Subject: Fighting robot for next season

We are a four-person robot combat team. We need one radio-controlled, two-wheeled fighting robot with a powered clamp arm and a spinning flywheel weapon. It is a single machine that we build and repair ourselves.

It may weigh 54 kg ready to fight, which is our class limit. Closed up, it must fit a trailer bench 1.25 m long and a test-box gate 1.0 m wide. A bout lasts 3 minutes on an indoor steel floor with seams up to 5 mm high. We have a pair of solid 3.00-6 tyres, 300 mm across and 78 mm wide, and want to use them. The supply is 24 V, and the battery must come out for charging.

It should reach 4 m/s and push until the tyres slip. The clamp's tips should rise at least 400 mm, in 4 seconds or less, lift 10 kg, and press with at least 200 N on whatever lies on the lower jaw. With the clamp raised, one tip must carry an opponent's whole weight, 530 N. The flywheel should store at least 1.5 kJ within 4 seconds. Glancing hits push it sideways with about 4 kN, and that must not bend anything. If the robot ends up standing on its tail, it must fall back onto its wheels.

In the pits the flywheel must be positively locked and all sharp edges covered, with nothing that needs tools to remove. One button must cut the power, and the weapon must switch off if the radio signal is lost.

Our trade is small-shop metal fabrication: one welder and one machinist, working evenings. There is no money for moulds or press tools. We want to stay under €6,000 for material, outside cutting and bought parts.

## Design

**What the fight asks of it**

Four cases size the machine:
- **Pushing.** About three quarters of the weight should rest on the tyres. At a grip of 0.9 that is 54 × 0.75 × 9.81 × 0.9 = 358 N, or 27 N m per wheel.
- **Landing.** I assume 5 g, which is 1 kN per wheel.
- **An opponent on one tip**, 530 N.
- **A sideways hit** of 4 kN at the flywheel.

**Where clamp and flywheel go**

| Choice | Taken | Rejected, and why |
|---|---|---|
| Weapon position | Flywheel on the clamp arm | Separate flywheel ahead of the clamp: its 426 mm sweep makes 1.1 m into 1.5 m; the bench allows 1.25 m |
| Gear motors | Across the cage, one before and one behind the axle | End to end: 2 × 234 = 468 mm between plates instead of 280, so 1,056 mm wide; the gate allows 1,000 mm |
| Wheel reduction | 8:1 planetary head, then 2:1 chain | Wheel on the gearbox shaft: half the torque, 12.5 N m rated against 27 needed |
| Arm drive | Self-locking screw actuator | Gear motor at the hinge: needs a brake for 365 N m |
| Flywheel drive | V-belt, 50 to 112 mm | Direct drive: 2.7 N m takes 0.077 × 224 / 2.7 = 6.4 s |

A low frame forms the lower jaw. The cage behind it holds drives, battery and electrics. The arm hinges 292 mm above the floor, ahead of the cage.

**Drive**

4,800 rpm through 16:1 gives 300 rpm, or 4.7 m/s on a 300 mm tyre without load. Each wheel has 25 N m rated and 75 N m peak, so slipping the tyres is a small, short overload. At peak the chain pulls 75 / 0.0456 = 1.65 kN; 06B chain breaks at about 8.9 kN.

The 20 mm half axles run in bought flange bearings. The tyre's middle is about 61 mm beyond the outer bearing, so a landing gives 1,000 × 61 / 785 = 78 MPa. Left and right use the same drive pieces, turned half round. Catalogue brushed motors, planetary heads, sprockets and bearing units replace machined gearboxes and housings: the €6,000 decides that.

**Lifting, biting and holding**

An 80 mm stroke on a 104 mm lever swings the arm 45°. The tips rise 450 mm, in 80 / 25 = 3.2 s.

The controller limits the actuator to 1,500 N. Its lever arm is shortest with the jaw open, 94 mm, which leaves 141 N m. Lifting 10 kg at 588 mm takes 58 N m. The flywheel takes 15 N m, and the arm at most 38 N m, even with all its 10 kg placed at the flywheel's axis. That makes 111 N m. The bite at the tips is 141 / 0.535 = 264 N open, and much the same just before it shuts.

With 530 N on a raised tip the hinge sees 312 + 53 = 365 N m, or 3.5 kN at the actuator. Its screw holds 6 kN at rest. Shut, the nose beam rests on two steel stops, so blows from above bypass the actuator.

The three tubes along the arm are 19.05 × 3 mm steel. Two diagonal braces and two knee gussets stiffen it against sideways hits, and a web between the hinge brackets passes the recoil to the cage. The hinge sleeves have enough play to lean 1.6°, because two welded frames never line up exactly.

**Flywheel**

The disc is 390 mm across and 9.53 mm thick, in aluminium. In steel it would weigh about 4.5 kg more and break the class limit. The disc gives about 0.050 kg m² and the teeth with their screws 0.027. At 2,140 rpm that is ½ × 0.077 × 224² = 1.9 kJ. With 6 N m at the flywheel it takes 0.077 × 224 / 6 = 2.9 s.

Each steel tooth forks over the rim and sits in a notch, whose flank takes the blow. Two 10 mm shoulder screws hold it in double shear against about 3 kN of centrifugal force (0.34 kg × 0.18 m × 224²).

Two taper roller bearings run on a 25 mm through bolt. Sideways, 4 kN at the teeth acts 48 mm above its boss: 4,000 × 48 / 1,534 = 125 MPa. Their spacer is ground to the measured gap, so the nut can clamp a solid stack without preloading the rollers.

**Pieces that two people can make**

| Pieces | Material | Process and what it asks |
|---|---|---|
| Cage and arm tubes | S355 | Sawn, a few bent; standard sections, TIG-welded in a jig |
| Bearing plates, brackets, lugs, web, stops | S355 | Laser-cut, folded where needed; bores that matter are drilled or reamed |
| Cover, rear panel, tray, deck | Aluminium 5052 | Laser-cut, simple folds |
| Prongs | Wear steel 450 HB | Laser-cut, one wide bend |
| Flywheel | Aluminium 6061 | Laser-cut, then pilot, notches and tooth lands milled |
| Teeth | 42CrMo4 | Milled, point hardened |
| Axles, spindle, pivot sleeves | 42CrMo4 | Turned |
| Wheel and flywheel hubs | Aluminium 6061 | Turned |
| Rims, skids | HDPE | Turned from plate or bar; no mould |
| Edge covers | Foam | Cut from tube, hollow section and block |

The two skids under the nose have 10 mm edge radii to ride over the floor seams.

**Power, leads and stopping**

Pushing with the weapon running takes 2 × 45 + 31 + 5 = 126 A, or 6.3 Ah in 3 minutes. The pack holds 14 Ah. It lies on the floor tray under the axle, between foam pads and under two straps.

The plus lead passes a 200 A breaker, whose button is reached through the rear panel. Loss of the radio signal drops the weapon's line relay, and its controller then brakes the flywheel. The weapon motor's leads hang in a loop over the hinge.

**Building and servicing**

Weld and paint the cage, then fit rails, tray, motors, axles and chains. Wheels follow, then their guard hoops. The actuator goes in before the arm is hung. Bulkhead, weapon motor, belt and flywheel come next, then the electrical deck and battery from behind. Four screws free the rear panel; the pack is then unplugged, unstrapped and drawn out.

For the pits, a pin through the flywheel into a lug on the arm locks it, held by an R-clip. Foam covers go over teeth and prongs. These would leave bare the toothed fangs under the arm's nose, so each fang has a slip-on foam cover too, held by an elastic cord.

**Check against the brief**

| Target | Verdict |
|---|---|
| 54 kg | To be weighed: 30.8 + 2 × 3.7 + 10.0 + 3.9 + 1.9 = 54.0 kg estimated, with no reserve; the heavier arm tube takes it over, so weight must be saved before release |
| 1.25 × 1.0 m | Met: 1.10 × 0.87 m |
| 300 mm tyres, 24 V, removable battery | Tyres met, rims made for 300 × 78 mm; battery met, it comes out at the rear. Voltage open: the pack gives 25.9 V, but 7 × 4.2 = 29.4 V when full, which the makers of the 24 V parts have to confirm |
| 4 m/s | To be tested: 4.7 m/s is the no-load speed |
| Push to tyre slip | Motors have it, 27 N m needed and 75 N m peak; to be tested, as only friction on the rims drives the tyre |
| Tips 400 mm in 4 s | Height met, 450 mm; time to be tested, 3.2 s at rated speed |
| Lift 10 kg | Met: 111 of 141 N m |
| Press 200 N | Met on the lower jaw: about 264 N |
| 530 N on one tip | Actuator has reserve; arm estimated at 0.75 of yield, to be tested. The outrigger under the actuator sees up to 1,750 × 167 / 895 = 327 of 355 MPa if its ends can turn: work it out with its welded supports, or thicken its wall |
| 1.5 kJ in 4 s | Energy met, 1.9 kJ; time to be tested, 2.9 s |
| 4 kN sideways | Missed: first yield is estimated at about 4 kN, so no reserve. The arm needs heavier tube, its size to be worked out for the posts under the hinge as well as the long tubes, and as much weight saved elsewhere |
| Falls back from its tail | To be tested; heels behind the hoops tip it forward |
| 5 mm seams | Doubtful from a standstill: the skids meet the edge at 60°, which at a friction of 0.2 takes about 390 N, more than our 358 N push. They need a larger edge radius, then a test |
| 3-minute bout | Battery met, 6.3 of 14 Ah; motor heat in long pushing to be tested |
| Pit locking and covers, no tools | Lock met, a 9.5 mm pin through disc and lug; covers missed in part: teeth, prongs and fangs have them, the front lip has none. It needs a slip-on foam cover, and a fixing for it that comes off without tools has to be worked out |
| Stop button, radio loss | Provided; to be tested |
| €6,000 | Not costed, to be done from quotes before we order; stock tube, laser-cut plate and catalogue drives serve it |

These weak spots stay open; the team still has to say which of them must be changed:
- A hit that stops the flywheel dead will bend the arm's tubes.
- On an opponent standing on the floor, the clamp presses with only about 132 × 0.743 / 0.836 = 117 N before our own nose lifts.
- The robot cannot right itself from its side or back.
- The front lip is 22 mm up, so it pushes but does not get under anyone.
- Belt and flywheel are open in use, so the weapon may run only inside a closed box.

The model that follows still has the lighter arm tube, outriggers with a 1.2 mm wall, skids with 10 mm edge radii, and no cover on the front lip. Please don't cut steel for the arm until its new tube is settled, nor the outriggers until their wall is, nor the skids until their radius is, nor anything else that may have to get lighter until we know where that weight is saved: all of these hold up release. The lip's cover can be worked out meanwhile, but the robot must not go into the pits without it.

design.py (build123d, millimetres) builds the pieces and their assembly, and ends with product, the parts list, where each made piece names the folder of its shop programs. Its other words: bodies: what moves as one, the first standing still; joins: how the copies of a body hold; joints: a tree, each at 0 in the pose drawn; stops: copies that meet at the end of a range; loops: pins that close a linkage; couples: gears, screws, belts and cables; rolls: how it runs on the floor; cables: drawn only; order: each copy with the way it comes from, and how far; show: about six seconds of the product at work; along: threaded on before the wire is fixed; bends: pressed aside as the other moves; yearly: how many are made in a year; spec: the ratings, loads, sizes and flows of such a product; drives: what moves each axis; tools: tool points with their payload. Part 1 of 4:

FILE: design.py
"""A two-wheeled combat robot whose clamping jaw carries a flywheel. The axle lies over the origin, the nose points to -y."""
import math

from build123d import *


# ---------------------------------------------------------------- stock
BASE, BASE_WALL = 25.4, 1.2  # square steel tube of the base
CAGE = 19.05  # square steel tube of posts and roof
POST_WALL, ROOF_WALL = 2.1, 0.9  # the posts, which carry hinge and hoops, and the light roof
BEAM, BEAM_WALL = 25.4, 2.1  # square steel tube of the jaw
RAIL_W, RAIL_H, RAIL_WALL, NOSE_WALL = 50.8, 25.4, 1.6, 2.1  # flat tube of the rails and the nose beam
TUBE, TUBE_WALL, JAW_POST_WALL, ARCH_WALL = 19.05, 3, 4, 1.2  # round tube of the jaw
CORNER = 2  # outside corner of all square and flat tube
ROD = 9.525  # horns and lock pin
THIN, SKIN, STOUT, PLATE, STIFF, THICK, HEAVY = 1.21, 1.52, 2.28, 2.66, 3.04, 4.76, 6.35  # gauges of sheet and plate
CLEAR = {3: 3.4, 4: 4.5, 5: 5.5, 6: 6.6, 8: 9, 10: 11}  # clearance holes
ACCESS = {6: 12, 8: 15}  # lets a screw's head through a tube's near wall, to bear on the far one
SPACER_D, SPACER_WALL, CRUSH_HOLE, WELD_CHAMFER = 12.7, 1.6, 12.8, 1.5  # keeps a screw from crushing a tube
RIVET_NUT = {6: (9, 13, 14, 6.5), 8: (11, 16, 16.5, 8)}  # hole, head, length behind the head, thread length
WASHERS = {5: (5.3, 10, 1), 8: (8.4, 16, 1.6), 10: (10.5, 20, 2)}  # ISO 7089: bore, outside, thickness
WASHER_T = {d: sizes[2] for d, sizes in WASHERS.items()}
RIVET_HEAD = 1.5  # a rivet nut's head stands this high
STANDOFF_HOLE, STANDOFF_H = 4.2, 8  # M3 clinch standoffs
GROMMET_HOLE = 12
VENT = 3  # lets the air out of a tube that is welded shut


def sin(degrees):
    return math.sin(math.radians(degrees))


def cos(degrees):
    return math.cos(math.radians(degrees))


def tan(degrees):
    return math.tan(math.radians(degrees))


# ---------------------------------------------------------------- base and cage
BASE_Z = 26  # ground clearance
BASE_TOP = BASE_Z + BASE
CAGE_X, CAGE_FRONT, CAGE_REAR = 197, -145, 117  # outer faces of the posts
BASE_X, POST_X = CAGE_X - BASE / 2, CAGE_X - CAGE / 2
FRONT_POST_Y, REAR_POST_Y = CAGE_FRONT + CAGE / 2, CAGE_REAR - CAGE / 2
CROSS_Y = CAGE_REAR - BASE / 2  # the base's cross tubes, before and behind the axle
FRAME_X, FRAME_FRONT, FRAME_REAR = 282, -768, -170  # outline of the lower jaw
RAIL_X, RAIL_Z = FRAME_X - RAIL_W / 2, BASE_TOP + RIVET_HEAD + RAIL_H / 2
OUTRIGGER_Y = (-190, FRAME_FRONT + RAIL_W / 2)
FRONT_BOLT_X = 115  # front rail to outrigger
BASE_RAIL_L = CAGE_REAR - OUTRIGGER_Y[0] - BASE / 2
SPUR_L = OUTRIGGER_Y[0] - OUTRIGGER_Y[1] - BASE
BASE_CROSS_L, TOP_CROSS_L = 2 * (CAGE_X - BASE), 2 * (CAGE_X - CAGE)
SIDE_RAIL_L, FRONT_RAIL_L = FRAME_REAR - FRAME_FRONT, 2 * (FRAME_X - RAIL_W)
SIDE_RAIL_NUTS = [y - FRAME_FRONT for y in OUTRIGGER_Y]
ROOF_Y, ROOF_Z, ROOF_SLOPE, TOP_RAIL_L = (CAGE_FRONT + CAGE_REAR) / 2, 361, 6, 264  # middle of the top rails' upper face
FRONT_POST_L, REAR_POST_L = (ROOF_Z - CAGE / cos(ROOF_SLOPE) + (y - ROOF_Y) * tan(ROOF_SLOPE) - BASE_TOP for y in (FRONT_POST_Y, REAR_POST_Y))
COVER_W, COVER_FRONT, COVER_REAR, COVER_LIP, COVER_R = 404, -140, 138, 18, 6  # inside of the lips, along the roof
COVER_SCREW_Y = (-95, 0, 95)
PANEL_TOP, PANEL_T, PANEL_SCREW_Z = 354, SKIN, (80, 330)  # the rear panel braces the cage up to its roof
PANEL_VENT, PANEL_VENT_PITCH, PANEL_VENT_Z = (8, 90), 24, 218
PANEL_BREAKER, PANEL_LAMP = (84, 26), 18  # openings
PROW_TOP, PROW_X, PROW_Y, PROW_FLANGE, PROW_R, PROW_HOLE = 215, 84, -232, (176, 194), 1.5, 16  # the front plate shields actuator and battery, and braces the posts
SCOOP_FLAT, SCOOP_LIP, SCOOP_ANGLE, SCOOP_R = 16, 30, 25, 3
SCOOP_SCREW_X = (-175, -60, 60, 175)
SKID_D, SKID_R, SKID_SEAT, SKID_SINK_D, SKID_BORE = 48, 10, 10, 17, 12.8
SKID_SPACER_L = SKID_SEAT + BASE - BASE_WALL
OUTRIGGER_HOLES = [side * x for side in (-1, 1) for x in (RAIL_X, FRONT_BOLT_X)]

# ---------------------------------------------------------------- hoops
HOOP_D, HOOP_WALL = 12.7, 1.6
HOOP_Y, HOOP_TOP, HOOP_X, HOOP_R, HOOP_SWEEP, HOOP_LEAN, HOOP_DROP = 168, 272, 346, 210, 59, 48, 192  # the arc in its leaning plane, and on from its corner to the elbow
BRACE_X, BRACE_Y, BRACE_Z, ELBOW_R = 340, 178, 96, 25  # where the hoop turns in behind the tyre
FOOT_X, FOOT_BOLT_Z, FOOT_W, FOOT_STRIP = CAGE_X + THICK, (120, 300), 34, 10
FOOT_HEEL = 60  # the upper ear runs on past the hoop, and tips a robot that stands on its tail back onto its wheels
HOOP_FALL = HOOP_DROP * sin(HOOP_SWEEP)
HOOP_PATH = [(FOOT_X, HOOP_Y, HOOP_TOP), (HOOP_X, HOOP_Y, HOOP_TOP), (HOOP_X + HOOP_DROP * cos(HOOP_SWEEP), HOOP_Y - HOOP_FALL * sin(HOOP_LEAN), HOOP_TOP - HOOP_FALL * cos(HOOP_LEAN)),
             (BRACE_X, BRACE_Y, BRACE_Z), (FOOT_X, BRACE_Y, BRACE_Z)]
HOOP_RADII = [HOOP_R, ELBOW_R, ELBOW_R]

# ---------------------------------------------------------------- wheels; lengths run along the axle from the robot's middle
TYRE_D, BEAD_D, TYRE_IN, TYRE_OUT = 300, 152.4, 234, 312  # bead seat of a 6 inch rim
AXLE_Z, TYRE_BORE = TYRE_D / 2, 149  # the tyre is stretched onto its seat
INNER_RIM_D, INNER_RIM_T, OUTER_RIM_D, OUTER_RIM_T, RIM_EDGE = 180, 8, 286, 18, 6
RIM_SPLIT, RIM_WEB, DISH_D, RECESS_D, RECESS_DEEP = 260, 14, 138, 250, 12
RIM_HOLES, RIM_HOLE, RIM_HOLE_PCD = 24, 8, 224  # a ring of holes in the outer rim's face
BEAD_PINCH = 1.5  # each rim presses this far into the tyre's side, and so drives it
WHEEL_HUB_IN, WHEEL_HUB_OUT, WHEEL_HUB_D, WHEEL_FLANGE_D, WHEEL_FLANGE_T = 236, 292, 36, 92, 10
WHEEL_PCD, WHEEL_BOLTS = 72, 6
AXLE_D, AXLE_FIT, AXLE_IN, AXLE_TIP, AXLE_COLLAR_D = 20, 19.98, 104, 424, 25
STUB_BORE, STUB_DEEP = 15, 115  # the stub is drilled out to save weight
CLIP_T, CLIP_GROOVE_D, CLIP_GROOVE_W = 1.2, 19, 1.3  # DIN 471 for 20
KEY, KEY_SINK, KEY_TOP = 6, 3.5, 12.8  # DIN 6885 for 20: width, depth in the shaft, hub's floor from the axis
SPROCKET_KEY_L, WHEEL_KEY_L, SPROCKET_KEY_X, WHEEL_KEY_X = 20, 32, 170, 264

# ---------------------------------------------------------------- drive train
INNER_X, OUTER_X = 140, CAGE_X - PLATE  # inner faces of the two bearing plates
INNER_TOP, INNER_LEG, FLANGE_R, FLANGE_OUT = 274, 50, 4, CAGE_X - CAGE  # the inner plate's flange stiffens it, carries the deck and reaches the rear post
INNER_WINDOWS = [(18, 78, 66), (84, 12, 36), (-92, -68, 24), (92, -68, 24)]  # y, z, diameter
FLANGE_HOLE, FLANGE_HOLE_Y = 20, (-50, -17, 17, 50)
OUTER_BAND, OUTER_LEG, OUTER_WINDOW, OUTER_WINDOW_Y = 64, 44, 32, 76
UNIT_L, UNIT_W, UNIT_BOLTS, UNIT_FLANGE, UNIT_BOSS, UNIT_H, UNIT_RING, UNIT_HOLE = 113, 60, 90, 12, 25.5, 33.3, 28.2, 36  # UCFL204
UNIT_GRUB = UNIT_H - 4.8
CHAIN_PITCH, CHAIN_LINKS, ROLLER_D, CHAIN_INSIDE, CHAIN_LINK_W, CHAIN_W, CHAIN_H, TOOTH_W = 9.525, 44, 6.35, 5.72, 8.53, 10.8, 8.26, 5.3  # 06B-1
BIG_TEETH, SMALL_TEETH, BIG_HUB, SMALL_HUB, SPROCKET_L = 30, 15, 40, 34, 25
BIG_R, SMALL_R = (CHAIN_PITCH / 2 / sin(180 / teeth) for teeth in (BIG_TEETH, SMALL_TEETH))
CHAIN_X, CHAIN_C, CHAIN_ANGLE = 160, 99.8, 128  # the chain's plane, its centre distance and its slant from the rear
CHAIN_SLOPE = math.degrees(math.asin((BIG_R - SMALL_R) / CHAIN_C))
MOTOR_AT = (CHAIN_C * cos(CHAIN_ANGLE), CHAIN_C * sin(CHAIN_ANGLE))  # right gear motor from the axle: y, z
GEAR_RATIO, GEAR_D, GEAR_L, GEAR_PILOT, GEAR_PCD, GEAR_SHAFT_L = 8, 80, 50, 45, 64, 43
MOTOR_D, MOTOR_L, MOTOR_POSTS = 79, 170, 36
TENSIONER_D, TENSIONER_BORE, TENSIONER_L, TENSIONER_SPAN = 19, 13, 25.4, 26  # the sleeve turns on a steel spacer, which the screw clamps
TENSIONER_SLOT, TENSIONER_ALONG = (-10, 2), 52  # its travel toward and away from the chain, and its place along it
TENSIONER_AT = Vector(TENSIONER_ALONG, BIG_R + (CHAIN_H + TENSIONER_D) / 2).rotate(Axis.Z, CHAIN_ANGLE - CHAIN_SLOPE)
TAIL_L, TAIL_W, TAIL_FORK, TAIL_REACH, TAIL_FOOT, TAIL_BOLT, TAIL_BOLTS = 86, 64, 96, 54, 48, 36, 44  # bracket; reach: from its back to the motor's axis
BAND_AT, BAND_W, BAND_T, BAND_SPAN, BAND_SLOT = 70, 9, 0.7, 40, 4  # the hose clamp that holds the motor in the fork
TAIL_Y = -MOTOR_AT[0] + TAIL_REACH

# ---------------------------------------------------------------- battery and deck
BATTERY_W, BATTERY_L, BATTERY_H = 120, 220, 60  # hard-cased pack
SOCKET_Y, SOCKET_L, BATTERY_PLUG, POLE_X, POLE_H = 62, 30, (40, 40, 16), 11, 11  # the socket on its lid opens to the front
TRAY_X, TRAY_LIP, TRAY_STOP, TRAY_BOLT_X, TRAY_TOP = 79, 20, 30, 69, BASE_TOP + SKIN  # the bolts stand beside the pack's way out
STRAP_W, STRAP_T, STRAP_Y = 25, 1.2, 45
PAD_W, PAD_L, PAD_T = 24, 110, 12  # foam on all four sides takes up the pack's tolerance
MOUNT_D, MOUNT_H, MOUNT_THREAD, MOUNT_X, MOUNT_Y = 15, 15, 5, 163, 84
DECK_Z = INNER_TOP + MOUNT_H
DECK_TOP = DECK_Z + STOUT
DECK_X, DECK_FRONT, DECK_REAR = 172, -120, 104
FASCIA_X, FASCIA_Y, FASCIA_H = (-115, 10), 112, 56  # the deck's upturned tab: breaker and lamp
DECK_GROMMET_X = 83
CONTROLLER_W, CONTROLLER_L, CONTROLLER_Y, CONTROLLER_X = 56, 70, -79, {"right": -110, "jaw": -45, "left": 110}
CONTROLLER_POSTS, CONTROLLER_POST_H, CONTROLLER_HOLES, CONTROLLER_FOOT = (13, 29), 22, 48, 4
LEAD_Y, DECK_EAR = DECK_FRONT - 19, (52, 32)  # the gear motors' leads go down through two ears of the deck
DECK_GROMMETS = [(side * DECK_GROMMET_X, 0) for side in (-1, 1)] + [(CONTROLLER_X[drive] + side * CONTROLLER_POSTS[0], LEAD_Y) for drive in ("right", "left") for side in (-1, 1)]
DECK_WINDOWS = [(-132, 50, 52), (-132, -8, 44), (-72, 72, 40), (-16, 72, 44), (128, -12, 44)]  # x, y, diameter
STARTER_AT, STARTER_W, STARTER_HOLES, STARTER_POST, STARTER_POST_H, STARTER_PIN = (32, CONTROLLER_Y), 84, 76, 22, 34, 6  # the weapon's controller; its posts and relay pins from its middle
TIE_X, TIE_W, TIE_T, TIE_DROP = (-58, -32, 10, 54), 4.8, 1.2, 7  # cable ties on the front cross tube, and the loop that they leave under it
BLOCK_AT, BLOCK_L, BLOCK_W, BLOCK_HOLES, BLOCK_FOOT, BLOCK_WAYS = (0, 14), 96, 44, 108, 4, (-33, -11, 11, 33)
BLOCK_PLUS, BLOCK_MINUS, BLOCK_SMALL_WAY = (-16, 16), (-4, 34), (0, 11)  # rows of screws: y, height; x of the two small studs
BREAKER_AT, BREAKER_HOLES, BREAKER_BUTTON, BREAKER_STUDS, BREAKER_L, BREAKER_EAR = (-72, 32), 60, 22, 23, 42, 4
BREAKER_TABS, BREAKER_TAB_H = 12, 15  # its auxiliary contact: the tabs' distance, and their height over the studs
LAMP_AT, LAMP_D, LAMP_L = (-10, 34), 12, 24
BOARD_AT, BOARD_L, BOARD_W, BOARD_T, BOARD_HOLES = (62, 74), 76, 54, 1.6, (66, 44)
BOARD_SUPPLY, BOARD_LAMP, BOARD_COIL, BOARD_RADIO = (-32, -8), (-32, 8), (-5, -21), (33, 0)  # its terminals
RECEIVER_AT, RECEIVER_W, RECEIVER_L, RECEIVER_H, CUSHION_T = (130, 45), 34, 48, 18, 6

# ---------------------------------------------------------------- jaw
HINGE_Y, HINGE_Z, JAW_OPEN = -285, 292, 45
BEAM_X, KNEE_Z, LEG_X, JAW_TUBE_X = 189, 158, 177, 172
JAW_POST_L = HINGE_Z - KNEE_Z - BEAM
BEAM_FRONT = HINGE_Y - BEAM / 2
ARCH_H, ARCH_R = 103, 80
ARCH_VENT_Z = 8  # a vent at the back of each foot, just over the weld
ARCH_PATH = [(-LEG_X, 0, 0), (-LEG_X, 0, ARCH_H), (LEG_X, 0, ARCH_H), (LEG_X, 0, 0)]
BULKHEAD_W, BULKHEAD_H, BULKHEAD_T, BULKHEAD_Z, BULKHEAD_R = 372, 176, STOUT, 330, (55, 100)  # corners below and above
BRACKET_BOLT_X, BULKHEAD_GROMMET = 46, (58, 348)
TAB_INSET, TAB_LEAN = 22, 40  # a screw inside the arch's crown, and one inside each of its corners
TAB_W, TAB_BELOW, TAB_ABOVE = 30, 12, 28
TAB_SPOTS = [Pos(k * (LEG_X - ARCH_R), BEAM / 2 + ARCH_H - ARCH_R) * Rot(0, 0, -k * TAB_LEAN) * Pos(0, ARCH_R - TAB_INSET) for k in (-1, 0, 1)]
BRACKET_EYE, BRACKET_L, BRACKET_TOP, BRACKET_DROP, BRACKET_BAR, BRACKET_WINDOW = 22, 156, 32, 110, 14, 60  # hinge brackets
WEB_DIP, WEB_ENDS, WEB_CROTCH, WEB_BAR, WEB_NECK = 12, (24, 52), 138, (144, 162), 38  # the web between the brackets takes the weapon's recoil; lengths run back from the hinge
GUSSET_L, GUSSET_CUT = 55, 16  # at the knees, from the beam's middle
PIVOT_D, PIVOT_BORE, BUSH_D, BUSH_FLANGE_D, BUSH_FLANGE_T, PIVOT_PLAY, PIVOT_HEAD_T = 16, 10.2, 22, 28, 3, 0.6, 3
PIVOT_FIT, PLUG_PILOT = 15.7, 15.8  # a sleeve may lean 1.6 degrees in its bush, which is what two welded frames need
PLUG_D, PLUG_L, PLUG_HEAD_D, PLUG_SEAT = 20.9, 20, 31, 3
PLUG_HEAD_T = CAGE_X - BUSH_FLANGE_T - PIVOT_PLAY - BEAM_X
PIVOT_L = PLUG_SEAT + BUSH_FLANGE_T + HEAVY + 2 * PIVOT_PLAY
LEVER, LEVER_ANGLE, LEVER_ROOT, LEVER_EYE, LEVER_WINDOW, FORK = 104, 20, 25, 16, 20, 30  # the actuator's whole stroke swings it through JAW_OPEN
LEVER_AT = (LEVER * cos(LEVER_ANGLE), LEVER * sin(LEVER_ANGLE))
ANCHOR_H, ANCHOR_HOLE, PIN_D, PIN_L, PIN_HOLE = 16.5, 10.3, 10, 40, 10.1
ANCHOR = Vector(0, OUTRIGGER_Y[0], BASE_TOP + ANCHOR_H)
LEVER_PIN = Vector(0, HINGE_Y + LEVER_AT[0], HINGE_Z + LEVER_AT[1])
ACTUATOR_IN, ACTUATOR_STROKE, ACTUATOR_EYE, ACTUATOR_OFFSET, ACTUATOR_CAN = 180, 80, 28, 47, 135
ACTUATOR_CASE, ACTUATOR_MOTOR, ACTUATOR_TUBE, ACTUATOR_ROD = 56, 50, 38, 25  # across
ACTUATOR_L = (LEVER_PIN - ANCHOR).length
ACTUATOR_LEAN = math.degrees(math.atan2(ANCHOR.Y - LEVER_PIN.Y, LEVER_PIN.Z - ANCHOR.Z))

# ---------------------------------------------------------------- flywheel; levels are measured along its axis from its upper face
DISC_Y, DISC_Z, TILT = -652, 168, 20
DISC_D, DISC_T, DISC_EYE = 390, 9.53, 42
HOLES, HOLE_PHASE, BIG_HOLE, BIG_PCD, SMALL_HOLE, SMALL_PCD = 7, 33, 66, 204, 13, 310
HUB_BOLTS, HUB_PCD, HUB_PHASE, COUNTERSINK = 6, 72, 20, 18
PILOT_D, PILOT_H = 60, 2.5
TOOTH_ANGLE, TOOTH_IN, TOOTH_HEEL, TOOTH_FACE, TOOTH_TIP, TOOTH_RAKE = -4.5, 152, 195, 196, 211, 4
TOOTH_H, TOOTH_SLOT, TOOTH_BOLTS, TOOTH_PIN_L = 20.6, 9.1, [(164, -20), (164, 12)], 20  # it forks over the disc, on two shoulder screws in double shear
LAND_T, LAND_PLAY, LAND_R = 9, 0.4, 12  # plate as rolled is no fit, so the disc is milled to thickness under each tooth
TOOTH_LEVEL = LAND_T / 2 - DISC_T
TOOTH_BOTTOM = TOOTH_LEVEL - TOOTH_H / 2
NOTCH_X, NOTCH_Y, NOTCH_PLAY, NOTCH_RELIEF = 181, (-34, 24), 0.05, 6  # its body sits in a notch of the rim, whose rear flank takes the blow
TAPER_BORE, TAPER_D, TAPER_T, TAPER_CUP, TAPER_CONE = 25, 52, 16.25, 13, 15  # 30205
UPPER_SEAT, LOWER_SEAT, HUB_BORE, HUB_LAND = -26.75, -31.75, 51.95, 44  # the cups are 0.05 tight (P7), and stay tight in the warm hub
HUB_D, HUB_BOTTOM, HUB_TAP, HUB_DRILL = 90, -50, 18, 22
HUB_TOP = PILOT_H - 0.2 - DISC_T
BELT_LEVEL, BELT_W, BELT_H, BELT_PITCH_H, GROOVE_DEEP, PULLEY_W = -41, 10, 6, 2.5, 9, 16  # Z section
HUB_PULLEY, MOTOR_PULLEY, BELT_C = 112, 50, 307  # pitch diameters and centre distance
GROOVE_ANGLE = {HUB_PULLEY: 38, MOTOR_PULLEY: 34}  # ISO 4183
PULLEY_HUB_D, PULLEY_END, PULLEY_SCREW = 30, -61, -55
WEAPON_D, WEAPON_L, WEAPON_FACE, WEAPON_PILOT, WEAPON_PCD, WEAPON_SHAFT, WEAPON_SHAFT_L = 72, 140, -22, 25, 60, 12, 40
BRUSH_H, BRUSH_X = 100, 56
SMALL_KEY, SMALL_KEY_L, SMALL_KEY_SINK, SMALL_KEY_TOP, SMALL_KEY_LEVEL = 4, 20, 2.5, 7.8, -50  # DIN 6885 for 12
SHELF_W, SHELF_NOSE, SHELF_R, SHELF_LEG, SHELF_SLOT = 120, 44, 8, 36, 20  # motor bracket
SHELF_BEND = (BEAM_FRONT - BULKHEAD_T - THICK / 2 - DISC_Y + (WEAPON_FACE - THICK / 2) * sin(TILT)) / cos(TILT) - BELT_C
SHELF_BOLT = HINGE_Z - DISC_Z - (BELT_C + SHELF_BEND) * sin(TILT) - (WEAPON_FACE - THICK / 2) * cos(TILT)
NOSE_X, NOSE_TOP = 226, -56
NOSE_LEVEL = NOSE_TOP - RAIL_H / 2
BOSS_HOLE, BOSS_D, BOSS_PROUD, BOSS_SLOT = 38.1, 38, 3, 27.1
SPINDLE_HEAD_D, SPINDLE_HEAD_T, SPINDLE_FLATS = 36, 5, 27  # the head lies in the boss's slot, which keeps it from turning
BOSS_TOP, BOSS_L = NOSE_TOP + BOSS_PROUD, RAIL_H + 2 * BOSS_PROUD + SPINDLE_HEAD_T
JOURNAL_FIT, COLLAR_D, COLLAR_T, COLLAR_BORE, SHOULDER_D, CONE_SPACER_D = 24.99, 50, 3.5, 25.1, 33, 31
END_PLAY = 0.04  # of the taper bearings, with the nut tight
COLLAR_L, CONE_SPACER_L = LOWER_SEAT - TAPER_T - BOSS_TOP, UPPER_SEAT - LOWER_SEAT + 2 * (TAPER_T - TAPER_CONE) + END_PLAY
SPINDLE_M, SPINDLE_THREAD = 16, 30
SPINDLE_NECK, SPINDLE_FOOT = UPPER_SEAT + TAPER_T - 1, BOSS_TOP - BOSS_L + SPINDLE_HEAD_T  # where the journal ends
RELIEF_W, RELIEF_D = 3, 13  # at the foot of the M16 thread
SHIELD_D, SHIELD_T, SHIELD_STEP, SHIELD_BORE = 40, 7, 1, 16.5  # grease washer
CASTLE_FLATS, CASTLE_HEX, CASTLE_H, CASTLE_CROWN, CASTLE_SLOT, SPLIT_HOLE = 24, 13, 19, 22, 4.5, 4  # DIN 935 M16, and its split pin's hole
SHIELD_LEVEL = UPPER_SEAT + TAPER_T + END_PLAY
CASTLE_LEVEL = SHIELD_LEVEL + SHIELD_T
SPLIT_LEVEL = CASTLE_LEVEL + (CASTLE_HEX + CASTLE_H) / 2  # half way up the nut's slots
JAW_TUBE_R = 60
JAW_TUBE_KINK = (KNEE_Z - DISC_Z - NOSE_LEVEL * cos(TILT)) / sin(TILT)  # behind the spindle, where the tubes dip under the flywheel
JAW_TUBE_RUN = DISC_Y + JAW_TUBE_KINK * cos(TILT) - NOSE_LEVEL * sin(TILT) - BEAM_FRONT
JAW_TUBE_DIP = JAW_TUBE_KINK - RAIL_W / 2
JAW_TUBE_PATH = [(0, 0, 0), (0, JAW_TUBE_RUN, 0), (0, JAW_TUBE_RUN - JAW_TUBE_DIP * cos(TILT), -JAW_TUBE_DIP * sin(TILT))]
STRUT_W, STRUT_X, STRUT_Y = 14, 26, 146  # the braces run from beside the spindle to the outer tubes
FANG_X, FANG_L, FANG_H, FANG_ROOT, FANG_TEETH = 125, 45, 21, 9, 3  # under the nose beam: the lowest points of the bite
STOP_FOOT, STOP_SEAT = 60, 32  # the shut jaw rests on two stops
STOP_Y, STOP_H = DISC_Y - (NOSE_TOP - RAIL_H) * sin(TILT), DISC_Z + (NOSE_TOP - RAIL_H) * cos(TILT) - BASE_TOP
HORN_Y, HORN_X, HORN_FOOT, HORN_R = 118, 272, (215, 50), 15
HORN_PATH = [(JAW_TUBE_X + TUBE / 2, HORN_Y, 0), (HORN_X, HORN_Y, 0), (*HORN_FOOT, 0), (HORN_FOOT[0], RAIL_W / 2, 0)]
PRONG_X, PRONG_W, PRONG_ROOT, PRONG_BEND, PRONG_ANGLE, PRONG_R, PRONG_L, PRONG_BOLTS = 182, 56, 22, 72, 17, 12, 135, 34
PRONG_POINT = (20, 30)  # width of the tip and length of its taper

# ---------------------------------------------------------------- safety gear
SLEEVE_W, SLEEVE_H, SLEEVE_WALL, SLEEVE_FROM, SLEEVE_L, SLEEVE_BEVEL, SLEEVE_R = 71.2, 20, 7.7, 6, 140, 40, 3
FOAM_D, FOAM_WALL, FOAM_L, FOAM_X, FOAM_SLOT = 76.2, 11.5, 110, 189, 9.2
FOAM_NOTCH, FOAM_NOTCH_LEVEL, FOAM_NOTCH_DEEP, FOAM_NOTCH_R = (72, 41), -2, 25, 6  # room for the tooth and its screws
CORD_D, HOOK_D = 6, 2
LOCK_AT = (SMALL_PCD / 2 * cos(HOLE_PHASE), SMALL_PCD / 2 * sin(HOLE_PHASE))
LOCK_TIP, LOCK_BEND, LOCK_R, LOCK_L, LOCK_RISE, LOCK_SWING, KNOB_D, KNOB_DEEP = -95, 9.2, 20, 138, 12, 9, 18, 10
LOCK_PATH = [(0, 0, LOCK_TIP), (0, 0, LOCK_BEND), (LOCK_L * cos(LOCK_RISE), 0, LOCK_BEND + LOCK_L * sin(LOCK_RISE))]
LOCK_TAPER, LUG_W, LUG_HOLE, LUG_SINK = 2.5, 26, 10.5, 14  # taper and countersink lead the pin in
R_CLIP_LEVEL, R_CLIP_HOLE, R_CLIP_D, R_CLIP_L = -82, 2.5, 2, 41  # DIN 11024, under the lug
LUG_L = JAW_TUBE_X - TUBE / 2 - LOCK_AT[0]
FOAM_CORD = (FOAM_D + CORD_D) / 2
CORD_END, CORD_FOOT, CORD_TOE, CORD_R = NOSE_X + 4 + CORD_D / 2, NOSE_TOP - RAIL_H - CORD_D / 2, 7, 5  # the cross cord hooks under the nose beam's ends
CROSS_CORD_PATH = [(CORD_TOE - CORD_END, 14, CORD_FOOT), (-CORD_END, 14, CORD_FOOT), (-FOAM_X - FOAM_CORD, 10, FOAM_CORD), (-FOAM_X + 12, 2, FOAM_CORD), (-108, -21, 9),
                   (FOAM_X - 4, -16, FOAM_CORD), (FOAM_X + FOAM_CORD, -16, FOAM_CORD), (CORD_END, -16, CORD_FOOT), (CORD_END - CORD_TOE, -16, CORD_FOOT)]
CROSS_CORD_RADII = [CORD_R, 38, 30, 30, 30, 38, CORD_R]
CORD_X, HOOK_OVER, HOOK_UNDER, HOOK_R = PRONG_X - (SLEEVE_W + CORD_D) / 2, 2, -12, 3  # the short cords hook into a large hole, and run over the rim and under a sleeve
LEFT_CORD_PATH = [(-98, 8, 6), (-105, -12, 17), (-140, -141, CORD_D / 2), (-CORD_X, -156, -42), (-CORD_X - CORD_TOE, -156, -42)]
RIGHT_CORD_PATH = [(99, -33, CORD_D / 2), (138, -143, CORD_D / 2), (CORD_X, -156, -42), (CORD_X + CORD_TOE, -156, -42)]
LEFT_HOOK_PATH = [LEFT_CORD_PATH[0], (-96, 14, HOOK_OVER), (-83, 46, HOOK_OVER), (-85, 40, HOOK_UNDER)]
RIGHT_HOOK_PATH = [RIGHT_CORD_PATH[0], (97, -27, CORD_D / 2), (90, 28, HOOK_OVER), (90, 23, HOOK_UNDER)]
FANG_COVER_W, FANG_COVER_L, FANG_COVER_H, FANG_COVER_OFF = 25, 60, FANG_H + 7.5, 35  # the last is how far it is drawn down to come off
FANG_CORD_Y, FANG_CORD_TOP, FANG_CORD_FOOT = (FANG_COVER_L + CORD_D) / 2, RAIL_H + CORD_D / 2, -FANG_COVER_H - CORD_D / 2  # it hooks over the nose beam's upper edges
FANG_CORD_PATH = [(0, -18, FANG_CORD_TOP), (0, -FANG_CORD_Y, FANG_CORD_TOP), (0, -FANG_CORD_Y, FANG_CORD_FOOT),
                  (0, FANG_CORD_Y, FANG_CORD_FOOT), (0, FANG_CORD_Y, FANG_CORD_TOP), (0, 18, FANG_CORD_TOP)]

# ================================================================ sketches and paths that several pieces share
ON, UNDER = (Align.CENTER, Align.CENTER, Align.MIN), (Align.CENTER, Align.CENTER, Align.MAX)
DOWN, FRONT, REAR, RIGHT = Rot(180, 0, 0), Rot(90, 0, 0), Rot(-90, 0, 0), Location(Plane.YZ)  # where a piece's z points
SIDES = (-1, 1)


def box_section(plane, wide, high, wall, corner=CORNER):
    with BuildSketch(plane) as section:
        RectangleRounded(wide, high, corner)
        if corner > wall:
            RectangleRounded(wide - 2 * wall, high - 2 * wall, corner - wall, mode=Mode.SUBTRACT)
        else:
            Rectangle(wide - 2 * wall, high - 2 * wall, mode=Mode.SUBTRACT)
    return section.sketch


def ring_section(plane, outer, inner=0):
    with BuildSketch(plane) as section:
        Circle(outer / 2)
        if inner:
            Circle(inner / 2, mode=Mode.SUBTRACT)
    return section.sketch


def hexagon(flats, z=0):
    with BuildSketch(Plane.XY.offset(z)) as section:
        RegularPolygon(flats / 2, 6, major_radius=False)
    return section.sketch


def outline(plane, corners):
    """A polygon of corners (u, v), or (u, v, radius) where one is rounded."""
    with BuildSketch(plane) as shape:
        with BuildLine():
            Polyline(*[corner[:2] for corner in corners], close=True)
        make_face()
        for u, v, *radius in corners:
            if radius:
                fillet(shape.vertices().sort_by_distance((u, v, 0))[0], radius[0])
    return shape.sketch


def half_section(corners):
    """What is revolved about Z: corners (radius, z)."""
    return outline(Plane.XZ, corners)


def folded_section(plane, middle, thickness, radius):
    """The section of bent sheet, from the corners of its middle line and the inside radius."""
    points = [Vector(*point) for point in middle]
    ways = [(b - a).normalized() for a, b in zip(points, points[1:])]
    left, right = [], []
    for k, point in enumerate(points):
        before, after = ways[max(k - 1, 0)], ways[min(k, len(ways) - 1)]
        across = (before + after).rotate(Axis.Z, 90) * (thickness / 2 / (1 + before.dot(after)))
        turn = before.cross(after).Z
        for side, edge in ((1, left), (-1, right)):
            corner = point + across * side
            edge.append((corner.X, corner.Y, *([radius + thickness * (turn * side < 0)] if abs(turn) > 1e-6 else [])))
    return outline(plane, left + right[::-1])


def bent_path(corners, radii):
    """The centre line of bent tube, rod or cord: straights between corners, each corner rounded."""
    points = [Vector(*corner) for corner in corners]
    edges, start = [], points[0]
    for before, corner, after, radius in zip(points, points[1:], points[2:], radii):
        into, out = (corner - before).normalized(), (after - corner).normalized()
        reach = radius * tan(into.get_angle(out) / 2)
        edges += [Edge.make_line(start, corner - into * reach), Edge.make_tangent_arc(corner - into * reach, into, corner + out * reach)]
        start = corner + out * reach
    return Wire([*edges, Edge.make_line(start, points[-1])])


def path_start(corners):
    return Plane(origin=corners[0], z_dir=Vector(*corners[1]) - Vector(*corners[0]))


def v_groove(pitch_diameter):
    """Corners of a pulley's rim for a Z belt, from its upper edge to its lower."""
    rim, floor = pitch_diameter / 2 + BELT_PITCH_H, BELT_W / 2 - GROOVE_DEEP * tan(GROOVE_ANGLE[pitch_diameter] / 2)
    upper = [(rim, PULLEY_W / 2), (rim, BELT_W / 2), (rim - GROOVE_DEEP, floor)]
    return [(r, BELT_LEVEL + z) for r, z in upper] + [(r, BELT_LEVEL - z) for r, z in upper[::-1]]


def rims_at(part, z):
    return part.edges().filter_by(GeomType.CIRCLE).filter_by(lambda edge: abs(edge.arc_center.Z - z) < 0.01 and abs(edge.center().Z - z) < 0.01).sort_by(SortBy.RADIUS)


# ================================================================ the cage, TIG-welded
def make_base_rail():
    with BuildPart() as rail:
        extrude(box_section(Plane.XZ, BASE, BASE, BASE_WALL), BASE_RAIL_L / 2, both=True)
    return rail.part


def make_base_spur():
    with BuildPart() as spur:
        extrude(box_section(Plane.XZ, BASE, BASE, BASE_WALL), SPUR_L / 2, both=True)
        Cylinder(VENT / 2, BASE, align=UNDER, mode=Mode.SUBTRACT)
    return spur.part


def make_base_cross_tube():
    with BuildPart() as tube:
        extrude(box_section(Plane.YZ, BASE, BASE, BASE_WALL), BASE_CROSS_L / 2, both=True)
        with GridLocations(2 * TRAY_BOLT_X, 0, 2, 1):
            Hole(CLEAR[6] / 2)
            Cylinder(ACCESS[6] / 2, BASE, align=UNDER, mode=Mode.SUBTRACT)
    return tube.part


def make_outrigger():
    with BuildPart() as tube:
        extrude(box_section(Plane.YZ, BASE, BASE, BASE_WALL), FRAME_X, both=True)
        with Locations([(x, 0) for x in OUTRIGGER_HOLES]):
            Hole(CLEAR[8] / 2)
            Cylinder(ACCESS[8] / 2, BASE, align=UNDER, mode=Mode.SUBTRACT)
    return tube.part


def make_front_post():
    with BuildPart() as post:
        extrude(box_section(Plane.XY, CAGE, CAGE, POST_WALL), FRONT_POST_L + CAGE)
        split(bisect_by=Plane(Pos(0, 0, FRONT_POST_L) * Rot(ROOF_SLOPE, 0, 0)), keep=Keep.BOTTOM)
        with Locations(Pos(0, 0, FRONT_POST_L / 2) * REAR):
            Cylinder(VENT / 2, CAGE, align=ON, mode=Mode.SUBTRACT)
    return post.part


def make_right_rear_post():
    with BuildPart() as post:
        extrude(box_section(Plane.XY, CAGE, CAGE, POST_WALL), REAR_POST_L + CAGE)
        split(bisect_by=Plane(Pos(0, 0, REAR_POST_L) * Rot(ROOF_SLOPE, 0, 0)), keep=Keep.BOTTOM)
        with Locations([Pos(0, 0, z - BASE_TOP) * RIGHT for z in FOOT_BOLT_Z]):
            Hole(CLEAR[6] / 2)
            Cylinder(ACCESS[6] / 2, CAGE, align=UNDER, mode=Mode.SUBTRACT)
        with Locations([Pos(0, 0, z - BASE_TOP) * REAR for z in PANEL_SCREW_Z]):
            Cylinder(RIVET_NUT[6][0] / 2, CAGE, align=ON, mode=Mode.SUBTRACT)
    return post.part


def make_left_rear_post():
    with BuildPart() as post:
        add(mirror(make_right_rear_post(), Plane.YZ, mode=Mode.PRIVATE))
    return post.part


def make_top_rail():
    with BuildPart() as rail:
        extrude(box_section(Plane.XZ, CAGE, CAGE, ROOF_WALL), TOP_RAIL_L / 2, both=True)
        with Locations([(0, y) for y in COVER_SCREW_Y]):
            Cylinder(RIVET_NUT[6][0] / 2, CAGE, align=ON, mode=Mode.SUBTRACT)
    return rail.part


def make_top_cross_tube():
    with BuildPart() as tube:
        extrude(box_section(Plane.YZ, CAGE, CAGE, ROOF_WALL), TOP_CROSS_L / 2, both=True)
        Cylinder(VENT / 2, CAGE, align=UNDER, mode=Mode.SUBTRACT)
    return tube.part


def make_outer_plate():
    """Between the posts; the origin is the axle."""
    front, rear, band, leg, foot = CAGE_FRONT + CAGE, CAGE_REAR - CAGE, OUTER_BAND / 2, OUTER_LEG / 2, BASE_TOP - AXLE_Z
    with BuildPart() as plate:
        extrude(outline(Plane.XY, [(front, band), (front, -band), (-leg, -band, 15), (-leg, foot), (leg, foot), (leg, -band, 15), (rear, -band), (rear, band)]), PLATE, dir=(0, 0, 1))
        Hole(UNIT_HOLE / 2)
        with GridLocations(UNIT_BOLTS, 0, 2, 1):
            Hole(CLEAR[10] / 2)
        with GridLocations(2 * OUTER_WINDOW_Y, 0, 2, 1):  # save weight
            Hole(OUTER_WINDOW / 2)
    return plate.part


def make_inner_plate():
    """Carries the inner bearing, one gear motor and the other's tail; the origin is the axle."""
    foot, top = BASE_TOP - AXLE_Z, INNER_TOP - AXLE_Z - PLATE / 2
    with BuildPart() as plate:
        extrude(folded_section(Plane.YZ, [(foot, PLATE / 2), (top, PLATE / 2), (top, FLANGE_OUT - INNER_X)], PLATE, FLANGE_R), CAGE_REAR, both=True)
        with BuildSketch(Plane.XY):
            with Locations((0, foot)):  # leaves a leg at each end
                RectangleRounded(2 * (CAGE_REAR - INNER_LEG), 124, 40)
        extrude(amount=PLATE, mode=Mode.SUBTRACT)
        Hole(UNIT_HOLE / 2)
        with GridLocations(UNIT_BOLTS, 0, 2, 1):
            Hole(CLEAR[10] / 2)
        with Locations(MOTOR_AT):
            Hole(GEAR_PILOT / 2 + 0.1)
            with PolarLocations(GEAR_PCD / 2, 4, 45):
                Hole(CLEAR[6] / 2)
        with Locations([(TAIL_Y - TAIL_BOLT, MOTOR_AT[1] + side * TAIL_BOLTS / 2) for side in SIDES]):
            Hole(CLEAR[6] / 2)
        with BuildSketch():
            with Locations(Pos(TENSIONER_AT) * Rot(0, 0, CHAIN_ANGLE - CHAIN_SLOPE + 90)):
                SlotCenterPoint((sum(TENSIONER_SLOT) / 2, 0), (TENSIONER_SLOT[1], 0), CLEAR[8])
            for y, z, across in INNER_WINDOWS:  # save weight
                with Locations((y, z)):
                    Circle(across / 2)
            with Locations([(side * REAR_POST_Y, FOOT_BOLT_Z[0] - AXLE_Z) for side in SIDES]):  # a driver reaches the hoop's lower screw
                Circle(CLEAR[8] / 2)
        extrude(amount=PLATE, mode=Mode.SUBTRACT)
        with Locations([Pos(side * MOUNT_Y, top, MOUNT_X - INNER_X) * REAR for side in SIDES]):
            Cylinder(CLEAR[4] / 2, 2 * PLATE, mode=Mode.SUBTRACT)
        with Locations([Pos(y, top, MOUNT_X - INNER_X) * REAR for y in FLANGE_HOLE_Y]):  # the chain is oiled through these
            Cylinder(FLANGE_HOLE / 2, 2 * PLATE, mode=Mode.SUBTRACT)
    return plate.part


def make_hinge_bracket():
    """The origin is the jaw's hinge."""
    eye, back = BRACKET_EYE, BRACKET_L - BRACKET_BAR - 6
    with BuildPart() as bracket:
        extrude(outline(Plane.XY, [(-eye, -12, 16), (BRACKET_L, -BRACKET_DROP, 4), (BRACKET_L, BRACKET_TOP, 4), (-eye, eye, 16)]), HEAVY, dir=(0, 0, 1))
        extrude(outline(Plane.XY, [(BRACKET_WINDOW, -41, 8), (back, -83, 8), (back, BRACKET_TOP - BRACKET_BAR, 8), (BRACKET_WINDOW, 12, 8)]), HEAVY, dir=(0, 0, 1), mode=Mode.SUBTRACT)
        Hole(BUSH_D / 2)
    return bracket.part


def make_hinge_web():
    """A diagonal from each bracket to a bar between the front posts; the origin is the jaw's hinge."""
    post = CAGE_X - CAGE
    half = [(CAGE_X, WEB_ENDS[0]), (CAGE_X, WEB_ENDS[1]), (WEB_NECK, WEB_BAR[0], 4), (post, WEB_BAR[0]), (post, WEB_BAR[1])]
    with BuildPart() as web:
        extrude(outline(Plane.XY, [(0, WEB_CROTCH, 20), *half, *[(-u, *rest) for u, *rest in half[::-1]]]), STIFF / 2, both=True)
    return web.part


def make_front_plate():
    """A prow from post to post; the origin is the foot of its outer face, and z points to the rear."""
    back, (root, edge) = CAGE_FRONT - PROW_Y - THIN / 2, PROW_FLANGE
    half = [(PROW_X, THIN / 2), (root, back), (edge, back)]
    lean, pin = math.degrees(math.atan2(back - THIN / 2, root - PROW_X)), ANCHOR.Y - PROW_Y
    with BuildPart() as plate:
        extrude(folded_section(Plane.XZ, [*[(-u, v) for u, v in half[::-1]], *half], THIN, PROW_R), PROW_TOP - BASE_TOP, dir=(0, -1, 0))
        with Locations([Pos(side * (PROW_X + (pin - THIN / 2) / tan(lean)), -ANCHOR_H, pin) * Rot(0, -side * lean, 0) for side in SIDES]):  # a key reaches the actuator's lower pin
            Cylinder(PROW_HOLE / 2, 2 * THIN, mode=Mode.SUBTRACT)
    return plate.part


def make_jaw_stop():
    """Stands on a base spur; its top lies along the shut nose beam."""
    run, rise = STOP_SEAT / 2 * cos(TILT), STOP_SEAT / 2 * sin(TILT)
    with BuildPart() as stop:
        extrude(outline(Plane.XY, [(-STOP_FOOT / 2, 0), (STOP_FOOT / 2, 0), (run, STOP_H + rise, 3), (-run, STOP_H - rise, 3)]), STIFF / 2, both=True)
    return stop.part


def make_anchor_lug():
    """The origin is the actuator's lower pin."""
    with BuildPart() as lug:
        extrude(outline(Plane.XY, [(-BASE / 2, -ANCHOR_H), (BASE / 2, -ANCHOR_H), (BASE / 2, BASE / 2, 12), (-BASE / 2, BASE / 2, 12)]), THICK, dir=(0, 0, 1))
        Hole(ANCHOR_HOLE / 2)
    return lug.part


def make_hinge_bush():
    with BuildPart() as bush:
        Cylinder(BUSH_FLANGE_D / 2, BUSH_FLANGE_T, align=UNDER)
        Cylinder(BUSH_D / 2 + 0.03, HEAVY, align=ON)  # pressed in, 0.06 tight, which closes its bore by about 0.04
        Hole(PIVOT_D / 2)
        chamfer(rims_at(bush, HEAVY), 0.4)
    return bush.part


# ================================================================ lower jaw, armour and trays
def make_side_rail():
    """The origin is the middle of its front end."""
    with BuildPart() as rail:
        extrude(box_section(Plane.XZ, RAIL_W, RAIL_H, RAIL_WALL), -SIDE_RAIL_L)
        with Locations([(0, y) for y in SIDE_RAIL_NUTS]):
            Cylinder(RIVET_NUT[8][0] / 2, RAIL_H, align=UNDER, mode=Mode.SUBTRACT)
    return rail.part


def make_front_rail():
    with BuildPart() as rail:
        extrude(box_section(Plane.YZ, RAIL_W, RAIL_H, RAIL_WALL), FRONT_RAIL_L / 2, both=True)
        with GridLocations(2 * FRONT_BOLT_X, 0, 2, 1):
            Cylinder(RIVET_NUT[8][0] / 2, RAIL_H, align=UNDER, mode=Mode.SUBTRACT)
        with Locations([Pos(x, 0, 0) * FRONT for x in SCOOP_SCREW_X]):
            Cylinder(RIVET_NUT[6][0] / 2, RAIL_W, align=ON, mode=Mode.SUBTRACT)
    return rail.part


def make_scoop():
    middle = [(RAIL_H / 2, STOUT / 2), (-SCOOP_FLAT, STOUT / 2), (-SCOOP_FLAT - SCOOP_LIP * cos(SCOOP_ANGLE), STOUT / 2 + SCOOP_LIP * sin(SCOOP_ANGLE))]
    with BuildPart() as scoop:
        extrude(folded_section(Plane.YZ, middle, STOUT, SCOOP_R), FRAME_X, both=True)
        with Locations([(x, 0) for x in SCOOP_SCREW_X]):
            Hole(CLEAR[6] / 2)
    return scoop.part


def make_skid():
    """Stands on the floor."""
    with BuildPart() as skid:
        Cylinder(SKID_D / 2, BASE_Z, align=ON)
        fillet(rims_at(skid, 0), SKID_R)
        Hole(SKID_BORE / 2)
        Cylinder(SKID_SINK_D / 2, BASE_Z - SKID_SEAT, align=ON, mode=Mode.SUBTRACT)
    return skid.part


def make_skid_spacer():
    with BuildPart() as spacer:
        extrude(ring_section(Plane.XY, SPACER_D, SPACER_D - 2 * SPACER_WALL), SKID_SPACER_L)
    return spacer.part


def make_cover():
    front, rear = COVER_FRONT - SKIN / 2, COVER_REAR + SKIN / 2
    with BuildPart() as cover:
        extrude(folded_section(Plane.YZ, [(front, -COVER_LIP), (front, SKIN / 2), (rear, SKIN / 2), (rear, -COVER_LIP)], SKIN, COVER_R), COVER_W / 2, both=True)
        fillet(cover.edges().filter_by(Axis.Y).group_by(Axis.Z)[0], 8)
        with Locations([(side * POST_X, y) for side in SIDES for y in COVER_SCREW_Y]):
            Hole(CLEAR[6] / 2)
    return cover.part


def make_rear_panel():
    with BuildPart() as panel:
        with BuildSketch():
            with Locations((0, (BASE_Z + PANEL_TOP) / 2)):
                RectangleRounded(2 * CAGE_X, PANEL_TOP - BASE_Z, 6)
            with Locations((0, PANEL_VENT_Z)):  # cooling for the motors
                with GridLocations(PANEL_VENT_PITCH, 0, 11, 1):
                    SlotOverall(PANEL_VENT[1], PANEL_VENT[0], rotation=90, mode=Mode.SUBTRACT)
            with Locations((BREAKER_AT[0], DECK_Z + BREAKER_AT[1])):
                SlotOverall(*PANEL_BREAKER, mode=Mode.SUBTRACT)
            with Locations((LAMP_AT[0], DECK_Z + LAMP_AT[1])):
                Circle(PANEL_LAMP / 2, mode=Mode.SUBTRACT)
        extrude(amount=PANEL_T)
        with Locations([(side * POST_X, z) for side in SIDES for z in PANEL_SCREW_Z]):
            Hole(CLEAR[6] / 2)
    return panel.part


def make_floor_tray():
    """A lip at each side and a stop at the front; the rear is open."""
    lip, stop = TRAY_X + SKIN / 2, -CAGE_REAR - 1.5 * SKIN
    with BuildPart() as tray:
        extrude(folded_section(Plane.XZ, [(-lip, TRAY_LIP), (-lip, SKIN / 2), (lip, SKIN / 2), (lip, TRAY_LIP)], SKIN, SKIN), CAGE_REAR, both=True)
        fillet(tray.edges().filter_by(Axis.X).group_by(Axis.Z)[-1], 6)
        extrude(folded_section(Plane.YZ, [(stop, TRAY_STOP), (stop, SKIN / 2), (0, SKIN / 2)], SKIN, SKIN), BATTERY_W / 2, both=True)
        fillet(tray.edges().filter_by(Axis.Y).group_by(Axis.Z)[-1], 4)
        with GridLocations(2 * TRAY_BOLT_X, 2 * CROSS_Y, 2, 2):
            Hole(CLEAR[6] / 2)
    return tray.part


def make_battery_pad():
    with BuildPart() as pad:
        with BuildSketch():
            RectangleRounded(PAD_W, PAD_L, 3)
        extrude(amount=PAD_T)
    return pad.part


def make_right_hoop():
    with BuildPart() as hoop:
        sweep(ring_section(path_start(HOOP_PATH), HOOP_D, HOOP_D - 2 * HOOP_WALL), bent_path(HOOP_PATH, HOOP_RADII))
    return hoop.part


def make_left_hoop():
    with BuildPart() as hoop:
        add(mirror(make_right_hoop(), Plane.YZ, mode=Mode.PRIVATE))
    return hoop.part


def make_hoop_foot():
    """Lies on the rear post, with an ear for each end of the hoop."""
    bolts, ends = [(REAR_POST_Y, z) for z in FOOT_BOLT_Z], [(BRACE_Y, BRACE_Z), (HOOP_Y, HOOP_TOP)]
    with BuildPart() as foot:
        with BuildSketch():
            for bolt, end, beyond in zip(bolts, ends, (0, FOOT_HEEL)):
                tip = Vector(end) + (Vector(end) - Vector(bolt)).normalized() * beyond
                SlotCenterPoint((Vector(bolt) + tip) / 2, tip, FOOT_W)
            with Locations((REAR_POST_Y, sum(FOOT_BOLT_Z) / 2)):
                Rectangle(FOOT_STRIP, FOOT_BOLT_Z[1] - FOOT_BOLT_Z[0])
        extrude(amount=THICK)
        with Locations(bolts):
            Hole(CLEAR[6] / 2)
        with Locations(ends):  # the plating bath drains through these
            Hole(CLEAR[5] / 2)
    return foot.part

def make_deck():
    fascia = FASCIA_Y + STOUT / 2
    with BuildPart() as deck:
        with BuildSketch():
            with Locations((0, (DECK_FRONT + DECK_REAR) / 2)):
                RectangleRounded(2 * DECK_X, DECK_REAR - DECK_FRONT, 10)
            with Locations([(CONTROLLER_X[drive], DECK_FRONT) for drive in ("right", "left")]):
                RectangleRounded(DECK_EAR[0], 2 * DECK_EAR[1], 10)
            for x, y, across in DECK_WINDOWS:  # let the motors' heat rise
                with Locations((x, y)):
                    Circle(across / 2, mode=Mode.SUBTRACT)
        extrude(amount=STOUT)
        extrude(folded_section(Plane.YZ.offset(FASCIA_X[0]), [(DECK_REAR, STOUT / 2), (fascia, STOUT / 2), (fascia, FASCIA_H)], STOUT, STOUT), FASCIA_X[1] - FASCIA_X[0], dir=(1, 0, 0))
        fillet(deck.edges().filter_by(Axis.Y).group_by(Axis.Z)[-1], 8)
        with GridLocations(2 * MOUNT_X, 2 * MOUNT_Y, 2, 2):
            Hole(CLEAR[4] / 2)
        with Locations(DECK_GROMMETS):
            Hole(GROMMET_HOLE / 2)
        with Locations([(x, y) for x, y, _ in UNIT_SCREWS]):
            Hole(CLEAR[4] / 2)
        with Locations(BOARD_AT):
            with GridLocations(*BOARD_HOLES, 2, 2):
                Hole(STANDOFF_HOLE / 2)
        with BuildSketch(Plane.XZ.offset(-FASCIA_Y)):
            with Locations(BREAKER_AT):
                Circle(BREAKER_BUTTON / 2 + 0.5)
                with GridLocations(BREAKER_HOLES, 0, 2, 1):
                    Circle(CLEAR[4] / 2)
            with Locations(LAMP_AT):
                Circle(LAMP_D / 2 + 0.1)
        extrude(amount=-STOUT, mode=Mode.SUBTRACT)
    return deck.part


UNIT_SCREWS = [(x + side * holes / 2, y, foot) for (x, y), holes, foot in [*[((x, CONTROLLER_Y), CONTROLLER_HOLES, CONTROLLER_FOOT) for x in CONTROLLER_X.values()],
               (STARTER_AT, STARTER_HOLES, CONTROLLER_FOOT), (BLOCK_AT, BLOCK_HOLES, BLOCK_FOOT)] for side in SIDES]  # on the deck: x, y, thickness of the foot


def make_radio_switch_board():
    with BuildPart() as board:
        with BuildSketch():
            Rectangle(BOARD_L, BOARD_W)
            with GridLocations(*BOARD_HOLES, 2, 2):
                Circle(1.6, mode=Mode.SUBTRACT)
        extrude(amount=BOARD_T)
    return board.part


def make_receiver_cushion():
    with BuildPart() as cushion:
        with BuildSketch():
            RectangleRounded(RECEIVER_W, RECEIVER_L, 3)
        extrude(amount=CUSHION_T)
    return cushion.part


# ================================================================ drive train and wheels; z runs along the axle
def make_tail_support():
    """A channel: one flange is bolted to the far inner plate, the other forks round the motor's can."""
    near, far = STOUT / 2, TAIL_L - STOUT / 2
    with BuildPart() as support:
        extrude(folded_section(Plane.XZ, [(near, TAIL_FOOT), (near, STOUT / 2), (far, STOUT / 2), (far, TAIL_REACH)], STOUT, STOUT), TAIL_W / 2, both=True)
        flank = [(TAIL_W / 2, 4 * STOUT), (TAIL_FORK / 2, TAIL_REACH / 2 + 5, 10), (TAIL_FORK / 2, TAIL_REACH, 3)]
        extrude(outline(Plane.YZ.offset(TAIL_L - STOUT), flank + [(-u, *rest) for u, *rest in flank[::-1]]), STOUT, dir=(1, 0, 0))
        with Locations([(BAND_AT, side * (BAND_SPAN + BAND_SLOT) / 2) for side in SIDES]):
            Box(BAND_W + 2, BAND_SLOT, 3 * STOUT, mode=Mode.SUBTRACT)
        with Locations(Pos(far, 0, TAIL_REACH) * RIGHT):
            Cylinder(MOTOR_D / 2 + 0.1, 2 * STOUT, mode=Mode.SUBTRACT)
        with Locations([Pos(near, side * TAIL_BOLTS / 2, TAIL_BOLT) * RIGHT for side in SIDES]):
            Cylinder(CLEAR[6] / 2, 2 * STOUT, mode=Mode.SUBTRACT)
    return support.part


def make_tensioner_sleeve():
    with BuildPart() as sleeve:
        extrude(ring_section(Plane.XY, TENSIONER_D, TENSIONER_BORE), TENSIONER_L)
        chamfer(rims_at(sleeve, TENSIONER_L)[-1], 1)
    return sleeve.part


def make_tensioner_spacer():
    with BuildPart() as spacer:
        extrude(ring_section(Plane.XY, SPACER_D, SPACER_D - 2 * SPACER_WALL), TENSIONER_SPAN)
    return spacer.part


def make_half_axle():
    collar = CAGE_X + UNIT_H
    with BuildPart() as axle:
        with Locations((0, 0, AXLE_IN)):
            Cylinder(AXLE_FIT / 2, AXLE_TIP - AXLE_IN, align=ON)
        chamfer(axle.edges().filter_by(GeomType.CIRCLE), 1)
        bore, floor = STUB_BORE / 2, AXLE_TIP - STUB_DEEP
        revolve(half_section([(0, AXLE_TIP), (bore, AXLE_TIP), (bore, floor), (0, floor - bore / tan(59))]), Axis.Z, mode=Mode.SUBTRACT)
        extrude(ring_section(Plane.XY.offset(collar), AXLE_COLLAR_D), WHEEL_HUB_IN - collar)
        extrude(ring_section(Plane.XY.offset(WHEEL_HUB_OUT), AXLE_COLLAR_D, CLIP_GROOVE_D), CLIP_GROOVE_W, mode=Mode.SUBTRACT)
        with BuildSketch(Plane.YZ.offset(AXLE_D / 2 - KEY_SINK)):
            for middle, length in ((SPROCKET_KEY_X, SPROCKET_KEY_L), (WHEEL_KEY_X, WHEEL_KEY_L)):
                with Locations((0, middle)):
                    SlotOverall(length, KEY, rotation=90)
        extrude(amount=KEY, mode=Mode.SUBTRACT)
    return axle.part


def make_wheel_hub():
    with BuildPart() as hub:
        extrude(ring_section(Plane.XY.offset(WHEEL_HUB_IN), WHEEL_FLANGE_D, AXLE_D), WHEEL_FLANGE_T)
        extrude(ring_section(Plane.XY.offset(WHEEL_HUB_IN), WHEEL_HUB_D - 0.1, AXLE_D), WHEEL_HUB_OUT - WHEEL_HUB_IN)
        chamfer(rims_at(hub, WHEEL_HUB_OUT)[-1], 1)
        chamfer(rims_at(hub, WHEEL_HUB_IN)[0], 0.8)
        with Locations((KEY_TOP / 2, 0, WHEEL_HUB_IN)):
            Box(KEY_TOP, KEY, WHEEL_HUB_OUT - WHEEL_HUB_IN, align=ON, mode=Mode.SUBTRACT)
        with Locations((0, 0, WHEEL_HUB_IN)):
            with PolarLocations(WHEEL_PCD / 2, WHEEL_BOLTS):
                Hole(6 / 2)  # M6
    return hub.part


def make_inner_rim():
    face, web, lip = TYRE_IN - INNER_RIM_T, WHEEL_HUB_IN + WHEEL_FLANGE_T, TYRE_IN + BEAD_PINCH
    with BuildPart() as rim:
        revolve(half_section([(WHEEL_HUB_D / 2, web), (DISH_D / 2, web, 2), (DISH_D / 2, face), (INNER_RIM_D / 2, face, 4), (INNER_RIM_D / 2, lip), (BEAD_D / 2, lip),
                              (BEAD_D / 2, RIM_SPLIT - 1), (BEAD_D / 2 - 1, RIM_SPLIT), (WHEEL_HUB_D / 2, RIM_SPLIT)]), Axis.Z)
        with Locations((0, 0, web)):
            with PolarLocations(WHEEL_PCD / 2, WHEEL_BOLTS):
                Hole(CLEAR[6] / 2)
    return rim.part


def make_outer_rim():
    face, web, lip = TYRE_OUT + OUTER_RIM_T, RIM_SPLIT + RIM_WEB, TYRE_OUT - BEAD_PINCH
    with BuildPart() as rim:
        revolve(half_section([(WHEEL_HUB_D / 2, RIM_SPLIT), (BEAD_D / 2 - 1, RIM_SPLIT), (BEAD_D / 2, RIM_SPLIT + 1), (BEAD_D / 2, lip), (INNER_RIM_D / 2, lip),
                              (INNER_RIM_D / 2 + BEAD_PINCH, TYRE_OUT), (OUTER_RIM_D / 2, TYRE_OUT, RIM_EDGE / 2),
                              (OUTER_RIM_D / 2, face, RIM_EDGE), (RECESS_D / 2 + RECESS_DEEP, face), (RECESS_D / 2, face - RECESS_DEEP), (DISH_D / 2, face - RECESS_DEEP),
                              (DISH_D / 2, web, 2), (WHEEL_HUB_D / 2, web)]), Axis.Z)
        with Locations((0, 0, web)):
            with PolarLocations(WHEEL_PCD / 2, WHEEL_BOLTS):
                Hole(CLEAR[6] / 2)
            with PolarLocations(RIM_HOLE_PCD / 2, RIM_HOLES, 180 / RIM_HOLES):
                Hole(RIM_HOLE / 2)
    return rim.part


def make_wheel_ring():
    """Spreads the wheel bolts' force over the plastic."""
    with BuildPart() as ring:
        extrude(ring_section(Plane.XY, WHEEL_FLANGE_D, WHEEL_HUB_D + 0.3), STOUT)
        with PolarLocations(WHEEL_PCD / 2, WHEEL_BOLTS):
            Hole(CLEAR[6] / 2)
    return ring.part
